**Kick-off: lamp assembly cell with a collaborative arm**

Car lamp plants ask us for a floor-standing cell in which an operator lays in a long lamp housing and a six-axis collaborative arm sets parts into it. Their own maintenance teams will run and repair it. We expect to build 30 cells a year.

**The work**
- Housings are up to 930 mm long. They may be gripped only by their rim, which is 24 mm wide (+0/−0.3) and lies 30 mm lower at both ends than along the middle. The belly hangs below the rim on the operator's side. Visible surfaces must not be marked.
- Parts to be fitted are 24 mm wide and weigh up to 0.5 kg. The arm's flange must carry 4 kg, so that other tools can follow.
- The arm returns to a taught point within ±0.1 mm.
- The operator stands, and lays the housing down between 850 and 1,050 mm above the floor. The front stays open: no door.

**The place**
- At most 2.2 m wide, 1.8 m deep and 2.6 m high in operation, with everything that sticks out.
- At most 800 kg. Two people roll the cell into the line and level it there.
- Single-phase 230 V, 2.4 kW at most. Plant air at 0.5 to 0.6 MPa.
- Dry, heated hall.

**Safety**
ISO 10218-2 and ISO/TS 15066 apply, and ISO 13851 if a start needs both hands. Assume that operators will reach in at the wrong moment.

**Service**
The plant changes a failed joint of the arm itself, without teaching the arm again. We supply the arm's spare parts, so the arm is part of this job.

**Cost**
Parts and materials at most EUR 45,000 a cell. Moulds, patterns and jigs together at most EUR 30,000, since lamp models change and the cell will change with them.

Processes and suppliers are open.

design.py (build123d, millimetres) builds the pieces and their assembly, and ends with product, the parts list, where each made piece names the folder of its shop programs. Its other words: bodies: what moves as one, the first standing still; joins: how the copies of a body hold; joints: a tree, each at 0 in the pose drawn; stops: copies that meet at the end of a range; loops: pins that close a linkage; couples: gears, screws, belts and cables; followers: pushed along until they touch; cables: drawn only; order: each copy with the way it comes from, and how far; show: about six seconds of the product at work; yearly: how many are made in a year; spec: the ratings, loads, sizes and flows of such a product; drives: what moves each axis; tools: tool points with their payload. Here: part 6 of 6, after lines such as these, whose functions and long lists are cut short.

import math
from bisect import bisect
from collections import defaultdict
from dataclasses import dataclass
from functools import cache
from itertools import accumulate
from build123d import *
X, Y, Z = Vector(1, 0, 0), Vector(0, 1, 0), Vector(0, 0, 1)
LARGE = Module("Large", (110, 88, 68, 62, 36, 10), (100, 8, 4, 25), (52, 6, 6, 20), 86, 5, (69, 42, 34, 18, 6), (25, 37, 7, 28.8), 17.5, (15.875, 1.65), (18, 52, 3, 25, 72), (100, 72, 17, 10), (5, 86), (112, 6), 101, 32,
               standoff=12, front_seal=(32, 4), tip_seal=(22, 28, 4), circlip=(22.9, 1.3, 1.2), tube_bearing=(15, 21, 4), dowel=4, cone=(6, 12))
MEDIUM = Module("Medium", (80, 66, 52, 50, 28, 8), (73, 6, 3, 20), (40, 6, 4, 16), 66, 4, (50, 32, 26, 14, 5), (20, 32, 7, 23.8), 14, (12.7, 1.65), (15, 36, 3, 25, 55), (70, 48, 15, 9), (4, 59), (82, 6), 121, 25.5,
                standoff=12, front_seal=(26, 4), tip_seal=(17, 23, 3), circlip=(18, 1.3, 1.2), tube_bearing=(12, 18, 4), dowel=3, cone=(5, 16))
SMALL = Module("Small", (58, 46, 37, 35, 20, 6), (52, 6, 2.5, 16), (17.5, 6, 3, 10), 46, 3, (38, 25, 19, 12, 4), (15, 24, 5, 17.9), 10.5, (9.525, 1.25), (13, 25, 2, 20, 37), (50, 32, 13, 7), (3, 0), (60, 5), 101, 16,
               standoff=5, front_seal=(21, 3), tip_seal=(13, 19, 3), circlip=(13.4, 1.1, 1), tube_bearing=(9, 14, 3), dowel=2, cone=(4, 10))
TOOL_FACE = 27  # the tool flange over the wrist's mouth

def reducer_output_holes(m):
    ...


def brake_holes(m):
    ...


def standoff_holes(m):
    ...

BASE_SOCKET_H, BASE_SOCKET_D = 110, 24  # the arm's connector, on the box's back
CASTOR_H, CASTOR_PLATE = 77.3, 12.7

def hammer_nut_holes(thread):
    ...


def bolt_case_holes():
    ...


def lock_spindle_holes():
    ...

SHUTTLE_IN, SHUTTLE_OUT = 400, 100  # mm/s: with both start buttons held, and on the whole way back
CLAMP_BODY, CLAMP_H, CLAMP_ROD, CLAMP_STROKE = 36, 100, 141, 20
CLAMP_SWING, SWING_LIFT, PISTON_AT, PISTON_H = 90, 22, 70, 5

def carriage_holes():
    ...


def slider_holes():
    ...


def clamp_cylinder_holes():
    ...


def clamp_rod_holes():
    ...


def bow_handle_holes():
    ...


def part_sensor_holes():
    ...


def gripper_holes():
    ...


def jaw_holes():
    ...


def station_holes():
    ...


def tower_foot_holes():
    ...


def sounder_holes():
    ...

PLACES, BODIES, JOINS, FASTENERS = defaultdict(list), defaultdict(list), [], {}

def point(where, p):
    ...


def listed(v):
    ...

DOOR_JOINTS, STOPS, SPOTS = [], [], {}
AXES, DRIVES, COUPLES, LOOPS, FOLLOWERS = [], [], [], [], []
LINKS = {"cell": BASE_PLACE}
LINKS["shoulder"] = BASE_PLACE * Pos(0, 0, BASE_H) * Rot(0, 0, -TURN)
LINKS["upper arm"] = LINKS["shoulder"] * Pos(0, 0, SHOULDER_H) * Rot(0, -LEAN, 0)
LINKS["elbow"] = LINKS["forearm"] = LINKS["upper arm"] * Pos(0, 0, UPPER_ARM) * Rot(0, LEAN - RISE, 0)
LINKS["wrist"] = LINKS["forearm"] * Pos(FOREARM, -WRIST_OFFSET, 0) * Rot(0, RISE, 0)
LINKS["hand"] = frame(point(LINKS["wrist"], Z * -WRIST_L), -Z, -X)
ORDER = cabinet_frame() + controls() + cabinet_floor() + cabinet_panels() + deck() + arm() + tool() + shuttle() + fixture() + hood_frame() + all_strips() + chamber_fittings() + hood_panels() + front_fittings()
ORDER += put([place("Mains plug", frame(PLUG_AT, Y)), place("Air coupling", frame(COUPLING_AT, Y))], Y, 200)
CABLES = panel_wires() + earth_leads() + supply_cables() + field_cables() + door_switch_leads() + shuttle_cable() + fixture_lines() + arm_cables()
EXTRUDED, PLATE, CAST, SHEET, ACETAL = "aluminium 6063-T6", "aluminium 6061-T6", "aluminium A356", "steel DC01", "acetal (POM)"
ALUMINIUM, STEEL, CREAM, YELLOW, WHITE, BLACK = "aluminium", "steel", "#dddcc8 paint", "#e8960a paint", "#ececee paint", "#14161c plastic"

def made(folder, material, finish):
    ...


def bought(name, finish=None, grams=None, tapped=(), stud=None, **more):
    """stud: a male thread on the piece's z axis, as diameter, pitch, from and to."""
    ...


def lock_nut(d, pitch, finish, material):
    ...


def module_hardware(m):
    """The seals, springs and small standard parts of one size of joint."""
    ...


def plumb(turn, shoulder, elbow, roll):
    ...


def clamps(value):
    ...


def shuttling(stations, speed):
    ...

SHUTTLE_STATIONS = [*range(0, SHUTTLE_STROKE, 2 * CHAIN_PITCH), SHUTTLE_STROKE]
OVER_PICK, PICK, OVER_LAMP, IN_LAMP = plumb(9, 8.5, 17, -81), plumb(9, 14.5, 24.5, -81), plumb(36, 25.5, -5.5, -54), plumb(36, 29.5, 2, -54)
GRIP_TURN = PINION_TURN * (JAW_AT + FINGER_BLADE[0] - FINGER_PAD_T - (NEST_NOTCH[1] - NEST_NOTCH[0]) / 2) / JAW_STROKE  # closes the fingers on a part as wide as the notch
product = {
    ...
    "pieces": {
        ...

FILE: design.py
        "Screen panel": made("screen_panel", SHEET, CREAM),
        "Stiffener": made("stiffener", SHEET, CREAM),
        "Air recess": made("air_recess", SHEET, CREAM),
        "Isolator recess": made("isolator_recess", SHEET, CREAM),
        "Roof": made("roof", SHEET, CREAM),
        "Floor": made("floor", SHEET, CREAM),
        "Screen box": made("screen_box", SHEET, CREAM),
        "Screen hood": made("screen_hood", SHEET, CREAM),
        "Station bracket": made("station_bracket", SHEET, CREAM),
        "Backplate": made("backplate", "galvanised steel DX51D", "zinc steel"),
        "Curtain guard": made("curtain_guard", SHEET, YELLOW),
        "Sill": made("sill", "mild steel S235", YELLOW),
        "Pane": made("pane", "PC", "clear"),
        "Castor plate": made("castor_plate", "mild steel S235", "zinc steel"),
        "Deck": made("deck", PLATE, ALUMINIUM),
        "Mat": made("mat", "rubber NBR", "#0b5a4c rubber"),
        "Edge strip": made("edge_strip", "ABS", "#e4e2d0 plastic"),
        "Fixture plate": made("fixture_plate", PLATE, ALUMINIUM),
        "Sub-plate": made("sub_plate", PLATE, "#5a5f63 anodised aluminium"),
        "Chain post": made("chain_post", PLATE, ALUMINIUM),
        "Spacer": made("spacer", PLATE, ALUMINIUM),
        "Carriage riser": made("carriage_riser", PLATE, ALUMINIUM),
        "Slider riser": made("slider_riser", PLATE, ALUMINIUM),
        "Clamp riser": made("clamp_riser", PLATE, ALUMINIUM),
        "Stand": made("stand", PLATE, ALUMINIUM),
        "Clamp arm": made("clamp_arm", PLATE, ALUMINIUM),
        "Tool plate": made("tool_plate", PLATE, ALUMINIUM),
        "Finger": made("finger", PLATE, ALUMINIUM),
        "Finger pad": made("finger_pad", "rubber NBR", "grey rubber"),
        "Nest": made("nest", ACETAL, BLACK),
        "End block": made("end_block", ACETAL, BLACK),
        "Wedge": made("wedge", ACETAL, "#e8e2d0 plastic"),
        "Base": made("base", CAST, WHITE),
        "Base lid": made("base_lid", SHEET, WHITE),
        "Shoulder": made("shoulder", CAST, WHITE),
        "Upper arm": made("upper_arm", CAST, WHITE),
        "Elbow": made("elbow", CAST, WHITE),
        "Forearm": made("forearm", CAST, WHITE),
        "Wrist": made("wrist", CAST, WHITE),
        "Shoulder cover": made("shoulder_cover", "PA12", WHITE),
        "Root cover": made("root_cover", "PA12", WHITE),
        "Hub cover": made("hub_cover", "PA12", WHITE),
        "Tail cover": made("tail_cover", "PA12", WHITE),
        "Forearm cover": made("forearm_cover", "PA12", WHITE),
        "Tool flange": made("tool_flange", "aluminium 7075-T6", ALUMINIUM),
        "Large motor housing": made("large_motor_housing", PLATE, ALUMINIUM),
        "Large end cap": made("large_end_cap", PLATE, ALUMINIUM),
        "Large output flange": made("large_output_flange", "aluminium 7075-T6", ALUMINIUM),
        "Large rotor shaft": made("large_rotor_shaft", "alloy steel 42CrMo4", "steel"),
        "Large cable tube": made("large_cable_tube", "stainless steel 304", "stainless steel"),
        "Large red ring": made("large_red_ring", PLATE, "#b3121f anodised aluminium"),
        "Large drive board": made("large_drive_board", "FR4", "green"),
        "Large reducer housing": bought("hollow strain wave reducer, size 25, 101:1, with crossed roller bearing", STEEL, 620),
        "Large reducer output": bought("hollow strain wave reducer, size 25, 101:1, with crossed roller bearing", STEEL, 480, tapped=reducer_output_holes(LARGE)),
        "Large wave generator": bought("hollow strain wave reducer, size 25, 101:1, with crossed roller bearing", STEEL, 130),
        "Large stator": bought("frameless servo motor 69 x 18, 48 V 400 W 1.25 N m", "copper", 300),
        "Large rotor": bought("frameless servo motor 69 x 18, 48 V 400 W 1.25 N m", "blackened steel", 65),
        "Large bearing outer": bought("BEARING 6805"),
        "Large bearing inner": bought("BEARING 6805"),
        "Large brake body": bought("spring-applied brake 48 V 1.5 N m", "blackened steel", 190, tapped=brake_holes(LARGE)),
        "Large brake disc": bought("spring-applied brake 48 V 1.5 N m", STEEL, 30),
        "Large encoder head": bought("dual magnetic ring encoder kit 3.3 V, 19 bit absolute, with self-powered turn counter, size 25", "green plastic", 18),
        "Large motor ring": bought("magnetic code ring for the motor, size 25", BLACK, 9),
        "Large output ring": bought("magnetic code ring for the output, size 25", BLACK, 12),
        "Large lip seal": bought("rotary lip seal 100 x 112 x 6", "black rubber", material="rubber NBR"),
        "Medium motor housing": made("medium_motor_housing", PLATE, ALUMINIUM),
        "Medium end cap": made("medium_end_cap", PLATE, ALUMINIUM),
        "Medium output flange": made("medium_output_flange", "aluminium 7075-T6", ALUMINIUM),
        "Medium rotor shaft": made("medium_rotor_shaft", "alloy steel 42CrMo4", "steel"),
        "Medium cable tube": made("medium_cable_tube", "stainless steel 304", "stainless steel"),
        "Medium red ring": made("medium_red_ring", PLATE, "#b3121f anodised aluminium"),
        "Medium drive board": made("medium_drive_board", "FR4", "green"),
        "Medium reducer housing": bought("hollow strain wave reducer, size 20, 121:1, with crossed roller bearing", STEEL, 290),
        "Medium reducer output": bought("hollow strain wave reducer, size 20, 121:1, with crossed roller bearing", STEEL, 250, tapped=reducer_output_holes(MEDIUM)),
        "Medium wave generator": bought("hollow strain wave reducer, size 20, 121:1, with crossed roller bearing", STEEL, 70),
        "Medium stator": bought("frameless servo motor 50 x 14, 48 V 190 W 0.5 N m", "copper", 120),
        "Medium rotor": bought("frameless servo motor 50 x 14, 48 V 190 W 0.5 N m", "blackened steel", 28),
        "Medium bearing outer": bought("BEARING 6804"),
        "Medium bearing inner": bought("BEARING 6804"),
        "Medium brake body": bought("spring-applied brake 48 V 0.6 N m", "blackened steel", 95, tapped=brake_holes(MEDIUM)),
        "Medium brake disc": bought("spring-applied brake 48 V 0.6 N m", STEEL, 12),
        "Medium encoder head": bought("dual magnetic ring encoder kit 3.3 V, 19 bit absolute, with self-powered turn counter, size 20", "green plastic", 11),
        "Medium motor ring": bought("magnetic code ring for the motor, size 20", BLACK, 7),
        "Medium output ring": bought("magnetic code ring for the output, size 20", BLACK, 9),
        "Medium lip seal": bought("rotary lip seal 70 x 82 x 6", "black rubber", material="rubber NBR"),
        "Small motor housing": made("small_motor_housing", PLATE, ALUMINIUM),
        "Small end cap": made("small_end_cap", PLATE, ALUMINIUM),
        "Small output flange": made("small_output_flange", "aluminium 7075-T6", ALUMINIUM),
        "Small rotor shaft": made("small_rotor_shaft", "alloy steel 42CrMo4", "steel"),
        "Small cable tube": made("small_cable_tube", "stainless steel 304", "stainless steel"),
        "Small red ring": made("small_red_ring", PLATE, "#b3121f anodised aluminium"),
        "Small reducer housing": bought("hollow strain wave reducer, size 14, 101:1, with crossed roller bearing", STEEL, 130),
        "Small reducer output": bought("hollow strain wave reducer, size 14, 101:1, with crossed roller bearing", STEEL, 95, tapped=reducer_output_holes(SMALL)),
        "Small wave generator": bought("hollow strain wave reducer, size 14, 101:1, with crossed roller bearing", STEEL, 28),
        "Small stator": bought("frameless servo motor 38 x 12, 48 V 80 W 0.2 N m", "copper", 55),
        "Small rotor": bought("frameless servo motor 38 x 12, 48 V 80 W 0.2 N m", "blackened steel", 16),
        "Small bearing outer": bought("BEARING 6802"),
        "Small bearing inner": bought("BEARING 6802"),
        "Small brake body": bought("spring-applied brake 48 V 0.25 N m", "blackened steel", 48, tapped=brake_holes(SMALL)),
        "Small brake disc": bought("spring-applied brake 48 V 0.25 N m", STEEL, 5),
        "Small encoder head": bought("dual magnetic ring encoder kit 3.3 V, 19 bit absolute, with self-powered turn counter, size 14", "green plastic", 5),
        "Small motor ring": bought("magnetic code ring for the motor, size 14", BLACK, 5),
        "Small output ring": bought("magnetic code ring for the output, size 14", BLACK, 6),
        "Small lip seal": bought("rotary lip seal 50 x 60 x 5", "black rubber", material="rubber NBR"),
        "Small drive board": bought("miniature servo drive 48 V, 2 A, 5 A peak, with CAN, brake output and two encoder inputs", "green plastic", 12),
        **{name: piece for m in (LARGE, MEDIUM, SMALL) for name, piece in module_hardware(m).items()},
        "Standoff M3": bought("hexagon spacer M3 x 12, male and female", "brass", 2, tapped=standoff_holes(LARGE), stud=(3, 0.5, 0, -6)),
        "Standoff M2": bought("hexagon spacer M2 x 5, male and female", "brass", 0.6, tapped=standoff_holes(SMALL), stud=(2, 0.4, 0, -6)),
        "Base socket": bought(f"keyed round panel socket M{BASE_SOCKET_D}, 4 x 20 A, 7 x 9 A and 6 signal poles, 48 V", "chrome", 70, stud=(BASE_SOCKET_D, 1.5, 0, -12)),
        "Base socket nut": lock_nut(BASE_SOCKET_D, 1.5, "chrome", "brass C360"),
        "Base plug": bought("angled round plug with latch, 4 x 20 A, 7 x 9 A and 6 signal poles, 48 V", BLACK, 120, material="PA6"),
        "Tool socket": bought("keyed round panel socket M16, 4 poles, 24 V 4 A", "chrome", 18, stud=(16, 1.5, 0, -12)),
        "Tool socket nut": lock_nut(16, 1.5, "chrome", "brass C360"),
        "Tool plug": bought("round plug with latch, 4 poles, 24 V 4 A", BLACK, 12, material="PA6"),
        "Rating plate": bought("self-adhesive rating plate 72 x 44", "#4d5250 plastic", material="PET"),
        **{f"Blanking screw M{d}": bought(f"ISO4026 M{d}x{d}", "blackened steel") for d in (5, 8)},
        "Hammer nut M4": bought("hammer nut M4 for slot 10", "zinc steel", 7, material="steel", tapped=hammer_nut_holes(4)),
        "Hammer nut M5": bought("hammer nut M5 for slot 10", "zinc steel", 7, material="steel", tapped=hammer_nut_holes(5)),
        "Hammer nut M8": bought("hammer nut M8 for slot 10", "zinc steel", 7, material="steel", tapped=hammer_nut_holes(8)),
        "Connector plate": bought("profile connector plate for slot 10, with anti-twist tabs", "zinc steel", material="mild steel S235"),
        "Washer M8": bought("ISO7089 M8"),
        "Shim": bought("slotted shim 35 x 30 x 0.5, slot 9", "stainless steel", material="stainless steel 304"),
        "Washer M4": bought("ISO7089 M4"),
        "Washer M10": bought("ISO7089 M10"),
        "Nut M4": bought("ISO10511 M4"),
        "Thin nut M6": bought("ISO4035 M6"),
        "Clinch nut M3": bought("CLINCH M3"),
        "Clinch nut M4": bought("CLINCH M4"),
        "Stud M4x12": bought("STUD M4x12"),
        "Key": bought("parallel key 2 x 2 x 5, round ends", STEEL, material="steel C45"),
        "Lead sleeve 7": bought("insulating sleeve 3.4, 7 long", "white rubber", material="silicone"),
        "Lead sleeve 9": bought("insulating sleeve 3.4, 9 long", "white rubber", material="silicone"),
        "Diamond pin 12x60": bought("diamond locating pin 12 h6 x 60, hardened", STEEL, material="bearing steel 100Cr6"),
        "Diamond pin 6x20": bought("diamond locating pin 6 h6 x 20, hardened", STEEL, material="bearing steel 100Cr6"),
        "Guide rail": bought("linear guide rail, size 20, 760 long", STEEL, 1680),
        "Carriage": bought("linear guide carriage, size 20, recirculating ball bearing", STEEL, 300, tapped=carriage_holes()),
        "Shuttle drive": bought("linear actuator 60: ball screw, lead 10, stroke 350, servo motor 48 V 100 W with brake", "blackened steel", 3100),
        "Shuttle slider": bought("linear actuator 60: ball screw, lead 10, stroke 350, servo motor 48 V 100 W with brake", STEEL, 350, tapped=slider_holes()),
        "Shuttle motor": bought("linear actuator 60: ball screw, lead 10, stroke 350, servo motor 48 V 100 W with brake", BLACK, 750),
        "Safety edge": bought("pressure-sensitive safety edge 24 V, 20 x 24, 640 long, on an aluminium carrier", BLACK, 285),
        "Front edge": bought("pressure-sensitive safety edge 24 V, 20 x 62, 1440 long, on an aluminium angle", BLACK, 1000),
        "Dowel 12x60": bought("ISO2338 12x60"),
        "Dowel 6x20": bought("ISO2338 6x20"),
        "Dowel 6x12": bought("ISO2338 6x12"),
        "Castor body": bought("levelling castor, size 60, 250 kg, stem M12", "#dcdcd2 paint", 480, stud=(12, 1.75, CASTOR_H, CASTOR_H + 12)),
        "Castor wheel": bought("levelling castor, size 60, 250 kg, stem M12", BLACK, 60),
        "Castor pad": bought("levelling castor, size 60, 250 kg, stem M12", "black rubber", 90),
        "Castor thumbwheel": bought("levelling castor, size 60, 250 kg, stem M12", "#d9823b plastic", 60),
        "Hinge 340 fixed leaf": bought("continuous hinge 340 with 90 degree stop", "steel", material="mild steel S235"),
        "Hinge 340 moving leaf": bought("continuous hinge 340 with 90 degree stop", "steel", material="mild steel S235"),
        "Hinge 860 fixed leaf": bought("continuous hinge 860 with 90 degree stop", "steel", material="mild steel S235"),
        "Hinge 860 moving leaf": bought("continuous hinge 860 with 90 degree stop", "steel", material="mild steel S235"),
        "Door catch": bought("magnetic door catch 40 N", BLACK, 25),
        "Door switch": bought("coded magnetic safety switch 24 V with 40 N catch", BLACK, 40),
        "Door handle": bought("flush pull, snap-in", "#6f7073 plastic", material="PA6"),
        "Door magnet": bought("coded magnet for a safety switch", BLACK, 15),
        "Bolt case": bought("spring door bolt 8, stroke 10, with detents", "zinc steel", 70, tapped=bolt_case_holes()),
        "Bolt pin": bought("spring door bolt 8, stroke 10, with detents", "zinc steel", 28),
        "Door lock": bought("flush pull with quarter-turn key lock, snap-in, with detents", "#6f7073 plastic", material="PA6"),
        "Lock spindle": bought("flush pull with quarter-turn key lock, snap-in, with detents", "chrome", 20, tapped=lock_spindle_holes()),
        "Lock cam": bought("straight cam 47 for a quarter-turn lock", "zinc steel", material="mild steel S235"),
        "DIN rail": bought("DIN rail 35 x 7.5, 760 long", "zinc steel", 250),
        "Wire duct": bought("slotted wire duct 40 x 50", "grey plastic", material="PVC"),
        "Terminal block": bought("terminal block, 5 ways, 32 A, with earth", "grey plastic", 120, material="PA6"),
        "Breaker": bought("circuit breaker C16 with residual-current trip 30 mA, 2 pole 230 V 16 A", "white plastic", 220, material="PA6"),
        "Supply 24 V": bought("power supply 230 V to 24 V 10 A 240 W", "#9aa0a6 plastic", 1000, material="PA6"),
        "Supply 48 V": bought("power supply 230 V to 48 V 40 A 1920 W, 62 A for 4 s", "#9aa0a6 plastic", 3900, material="PA6"),
        "Arm controller": bought("robot controller 24 V 40 W with field bus, safe stop, safe speed and force limits, and a brake chopper for 48 V", "dark grey plastic", 2600, material="PA6"),
        "Contactor": bought("safety contactor with mirror contact, coil 24 V, 48 V 63 A", "grey plastic", 520, material="PA6"),
        "Fuse holder": bought("fuse holder, 6 poles, 48 V: slow fuses 10, 10, 5, 5, 4 and 8 A", "white plastic", 360, material="PA6"),
        "Shuttle driver": bought("servo driver 48 V, 10 A peak, with 24 V logic, safe stop, safe torque off, and safely limited speed and torque", "dark grey plastic", 450, material="PA6"),
        "Safety relay": bought("configurable safety relay 24 V: 20 safe inputs, 8 safe outputs, two-hand function type IIIC, status bus", "yellow plastic", 480, material="PA6"),
        "PLC": bought("programmable controller 24 V, 24 inputs, 16 outputs", "dark grey plastic", 520, material="PA6"),
        "Cable bush 14": bought("cable grommet 14", "black rubber", material="rubber"),
        "Cable bush 20": bought("cable grommet 20", "black rubber", material="rubber"),
        "Cable bush 30": bought("cable grommet 30", "black rubber", material="rubber"),
        "Cable bush 40": bought("cable grommet 40", "black rubber", material="rubber"),
        "Cord gland": bought("cable gland M20 x 1.5 with cord grip", "grey plastic", material="PA6", stud=(20, 1.5, 0, 10)),
        "Gland nut": bought("lock nut M20 x 1.5", "grey plastic", material="PA6", threads=[{"male": False, "d": 20, "pitch": 1.5, "from": [0, 0, 0], "to": [0, 0, 5]}]),
        "Earth lug": bought("ring cable lug M4, 2.5 mm2", "copper", material="copper"),
        "Earth lock washer": bought("serrated lock washer M4", STEEL),
        "Earthing washer": bought("toothed earthing washer 4.3 x 20 for anodised profile", "stainless steel", material="stainless steel 304"),
        "Test connector": bought("lamp test connector, 4 poles, 24 V 4 A", BLACK, 12, stud=(8, 1.25, -8, 0)),
        "Lamp contact": bought("spring-pin contact, 4 poles, 24 V 4 A, knurled for pressing in", "brass", 6, material="brass C360"),
        "Cable clip": bought("screw-on snap-in cable clip 7", "white plastic", material="PA6"),
        "Mains plug": bought("mains plug IEC 60309, 230 V 16 A, with earth", "#1c4fa0 plastic", 130),
        "Air coupling": bought("quick coupling 7.2 for hose 6", "brass", 70),
        "Air unit": bought("air preparation unit G1/4: shut-off valve, filter-regulator, gauge, dump valve 24 V", "#8f9188 paint", 950),
        "Isolator": bought("main isolator 3 pole 400 V 25 A", "#e0a818 plastic", 150),
        "Isolator knob": bought("main isolator 3 pole 400 V 25 A", "#a3141e plastic", 30),
        "Filter fan": bought("filter fan 120, 24 V 6 W", "#dedede plastic", 420),
        "Chamber light": bought("LED machine light 24 V 15 W", "white plastic", 520),
        "Cable chain": bought("end bracket with pivots, for a cable chain 18 x 44", BLACK, material="PA6"),
        "Cable chain end": bought("end bracket with eyes, for a cable chain 18 x 44", BLACK, material="PA6"),
        "Cable chain link": bought("link of a cable chain 18 x 44, pitch 42", BLACK, material="PA6"),
        "Bow handle": bought("bow handle 200, M6", "chrome", 190, tapped=bow_handle_holes()),
        "Part sensor": bought("photoelectric sensor 24 V", "#1478c8 plastic", 60, tapped=part_sensor_holes()),
        "Valve manifold": bought("valve manifold: six 3/2 valves 24 V, supply plate and eight sensor inputs", "#9a9a9c paint", 1100),
        "Clamp cylinder": bought("air swing clamp cylinder, bore 20, stroke 42 (20 straight, 22 swinging through 90), with two switches", ALUMINIUM, 270, tapped=clamp_cylinder_holes()),
        "Clamp piston": bought("air swing clamp cylinder, bore 20, stroke 42 (20 straight, 22 swinging through 90), with two switches", ALUMINIUM, 6),
        "Clamp rod": bought("air swing clamp cylinder, bore 20, stroke 42 (20 straight, 22 swinging through 90), with two switches", "chrome", 95, tapped=clamp_rod_holes()),
        "Clamp spindle": bought("clamping spindle M6 x 21 with rubber tip", "zinc steel", 6, stud=(6, 1, 7, 28)),
        "Gripper body": bought("servo gripper 24 V 30 N, parallel, rack and pinion, with spring-applied holding brake", ALUMINIUM, 120, tapped=gripper_holes()),
        "Gripper motor": bought("servo gripper 24 V 30 N, parallel, rack and pinion, with spring-applied holding brake", BLACK, 100),
        "Gripper pinion": bought("servo gripper 24 V 30 N, parallel, rack and pinion, with spring-applied holding brake", STEEL, 3),
        "Gripper jaw": bought("servo gripper 24 V 30 N, parallel, rack and pinion, with spring-applied holding brake", STEEL, 18, tapped=jaw_holes()),
        "Light curtain": bought("safety light curtain 24 V, 14 mm, 660 high", YELLOW, 620),
        "Curtain lens": bought("safety light curtain 24 V, 14 mm, 660 high", "#3a0d0d plastic", 20),
        "Curtain end": bought("safety light curtain 24 V, 14 mm, 660 high", "grey plastic", 25),
        "Station base": bought("button station 24 V 6 A with mushroom button and two contacts", BLACK, 90, tapped=station_holes()),
        "Station lid": bought("button station 24 V 6 A with mushroom button and two contacts", "#e2e2de plastic", 40),
        "Green mushroom": bought("button station 24 V 6 A with mushroom button and two contacts", "#138a62 plastic", 25),
        "Red mushroom": bought("button station 24 V 6 A with mushroom button and two contacts", "#b01622 plastic", 25),
        "Scanner holder": bought("hand scanner 5 V with holder", BLACK, 140),
        "Scanner": bought("hand scanner 5 V with holder", "#1c222e plastic", 170),
        "Socket block": bought("panel socket M12, 24 V 4 A", "chrome", 25),
        "Code reader": bought("code reader 24 V with clamp and rod", BLACK, 650),
        "Sounder": bought("sounder 24 V 3 W", "#7d7d7a plastic", 380, tapped=sounder_holes()),
        "IO block": bought("sensor distribution block 24 V, 4 ports", BLACK, 160),
        "Clipboard": bought("clipboard A4", "#b9b8c6 plastic", 190),
        "Clipboard clip": bought("clipboard A4", "chrome", 45),
        "Tower base": bought("LED lamp tower 50, 24 V 3 W", BLACK, 70, stud=(12, 1.75, 0, -10)),
        "Tower ring": bought("LED lamp tower 50, 24 V 3 W", BLACK, 5),
        "Tower cap": bought("LED lamp tower 50, 24 V 3 W", BLACK, 10),
        "Green lamp": bought("LED lamp tower 50, 24 V 3 W", "#12b25a plastic", 45),
        "Amber lamp": bought("LED lamp tower 50, 24 V 3 W", "#f07f16 plastic", 45),
        "Red lamp": bought("LED lamp tower 50, 24 V 3 W", "#d81b3c plastic", 45),
        "Tower foot": bought("folding foot for a lamp tower", BLACK, 70, tapped=tower_foot_holes()),
        "Touchscreen": bought("touchscreen 7 inch, 24 V 7 W", "#262a3a plastic", 600, material="ABS"),
        "Touchscreen glass": bought("touchscreen 7 inch, 24 V 7 W", "#565a6a plastic", 60),
        "Legend plate": bought("legend plate 22", BLACK, 2),
        "Selector": bought("selector switch 22, 24 V 6 A", BLACK, 40, stud=(22, 1, -1, 14)),
        "Yellow button": bought("push button 22, yellow, 24 V 6 A", "#e0b010 plastic", 35, stud=(22, 1, -1, 14)),
        "Red button": bought("push button 22, red, 24 V 6 A", "#b01622 plastic", 35, stud=(22, 1, -1, 14)),
        "White button": bought("push button 22, white, 24 V 6 A", "#e8e8e4 plastic", 35, stud=(22, 1, -1, 14)),
        "Service socket": bought("USB panel socket 22, 5 V", BLACK, 30, stud=(22, 1, 0, 16)),
        "Key switch": bought("key switch 22, 24 V 6 A", "chrome", 45, stud=(22, 1, 0, 14)),
        "Button nut": bought("lock nut M22 x 1", BLACK, 3, threads=[{"male": False, "d": 22, "pitch": 1, "from": [0, 0, 0], "to": [0, 0, 5]}]),
        **{name: bought(f"slot cover strip 10, {name.split()[-1]} long", BLACK, material="PVC") for name in PLACES if name.startswith("Slot strip")},
        **{name: bought(standard) for name, standard in FASTENERS.items()},
    },
    "bodies": {"cell": BODIES["cell"]} | BODIES,
    "joins": JOINS,
    "joints": AXES + DOOR_JOINTS,
    "stops": STOPS,
    "couples": COUPLES,
    "loops": LOOPS,
    "followers": FOLLOWERS,
    "drives": DRIVES,

    "tools": [{"on": "Tool flange-1", "at": listed(point(LINKS["hand"], Z * TOOL_FACE)), "payload_kg": 4}],
    "cables": CABLES,
    "order": ORDER,
    "show": [
        {"move": clamps(CLAMP_STROKE), "seconds": 0.3},
        *shuttling(SHUTTLE_STATIONS, SHUTTLE_IN),
        {"move": OVER_PICK, "seconds": 0.7},
        {"move": PICK, "seconds": 0.4},
        {"move": {"gripper": GRIP_TURN}, "seconds": 0.2},
        {"move": OVER_PICK, "seconds": 0.4},
        {"move": {"J1": 0, "J2": 15, "J3": -25, "J4": 45, "J5": -50, "J6": 40}, "seconds": 0.9},
        {"move": OVER_LAMP, "seconds": 0.9},
        {"move": IN_LAMP, "seconds": 0.4},
        {"move": {"gripper": 0}, "seconds": 0.2},
        {"move": OVER_LAMP, "seconds": 0.4},
        {"move": plumb(0, 0, 0, 0), "seconds": 0.6},
        *shuttling(SHUTTLE_STATIONS[::-1], SHUTTLE_OUT),
        {"move": clamps(-SWING_LIFT), "seconds": 0.5},
        {"light": True, "seconds": 0.3},
    ],
    "spec": {"grams": 700000, "volts": 230, "watts": 2400},
}
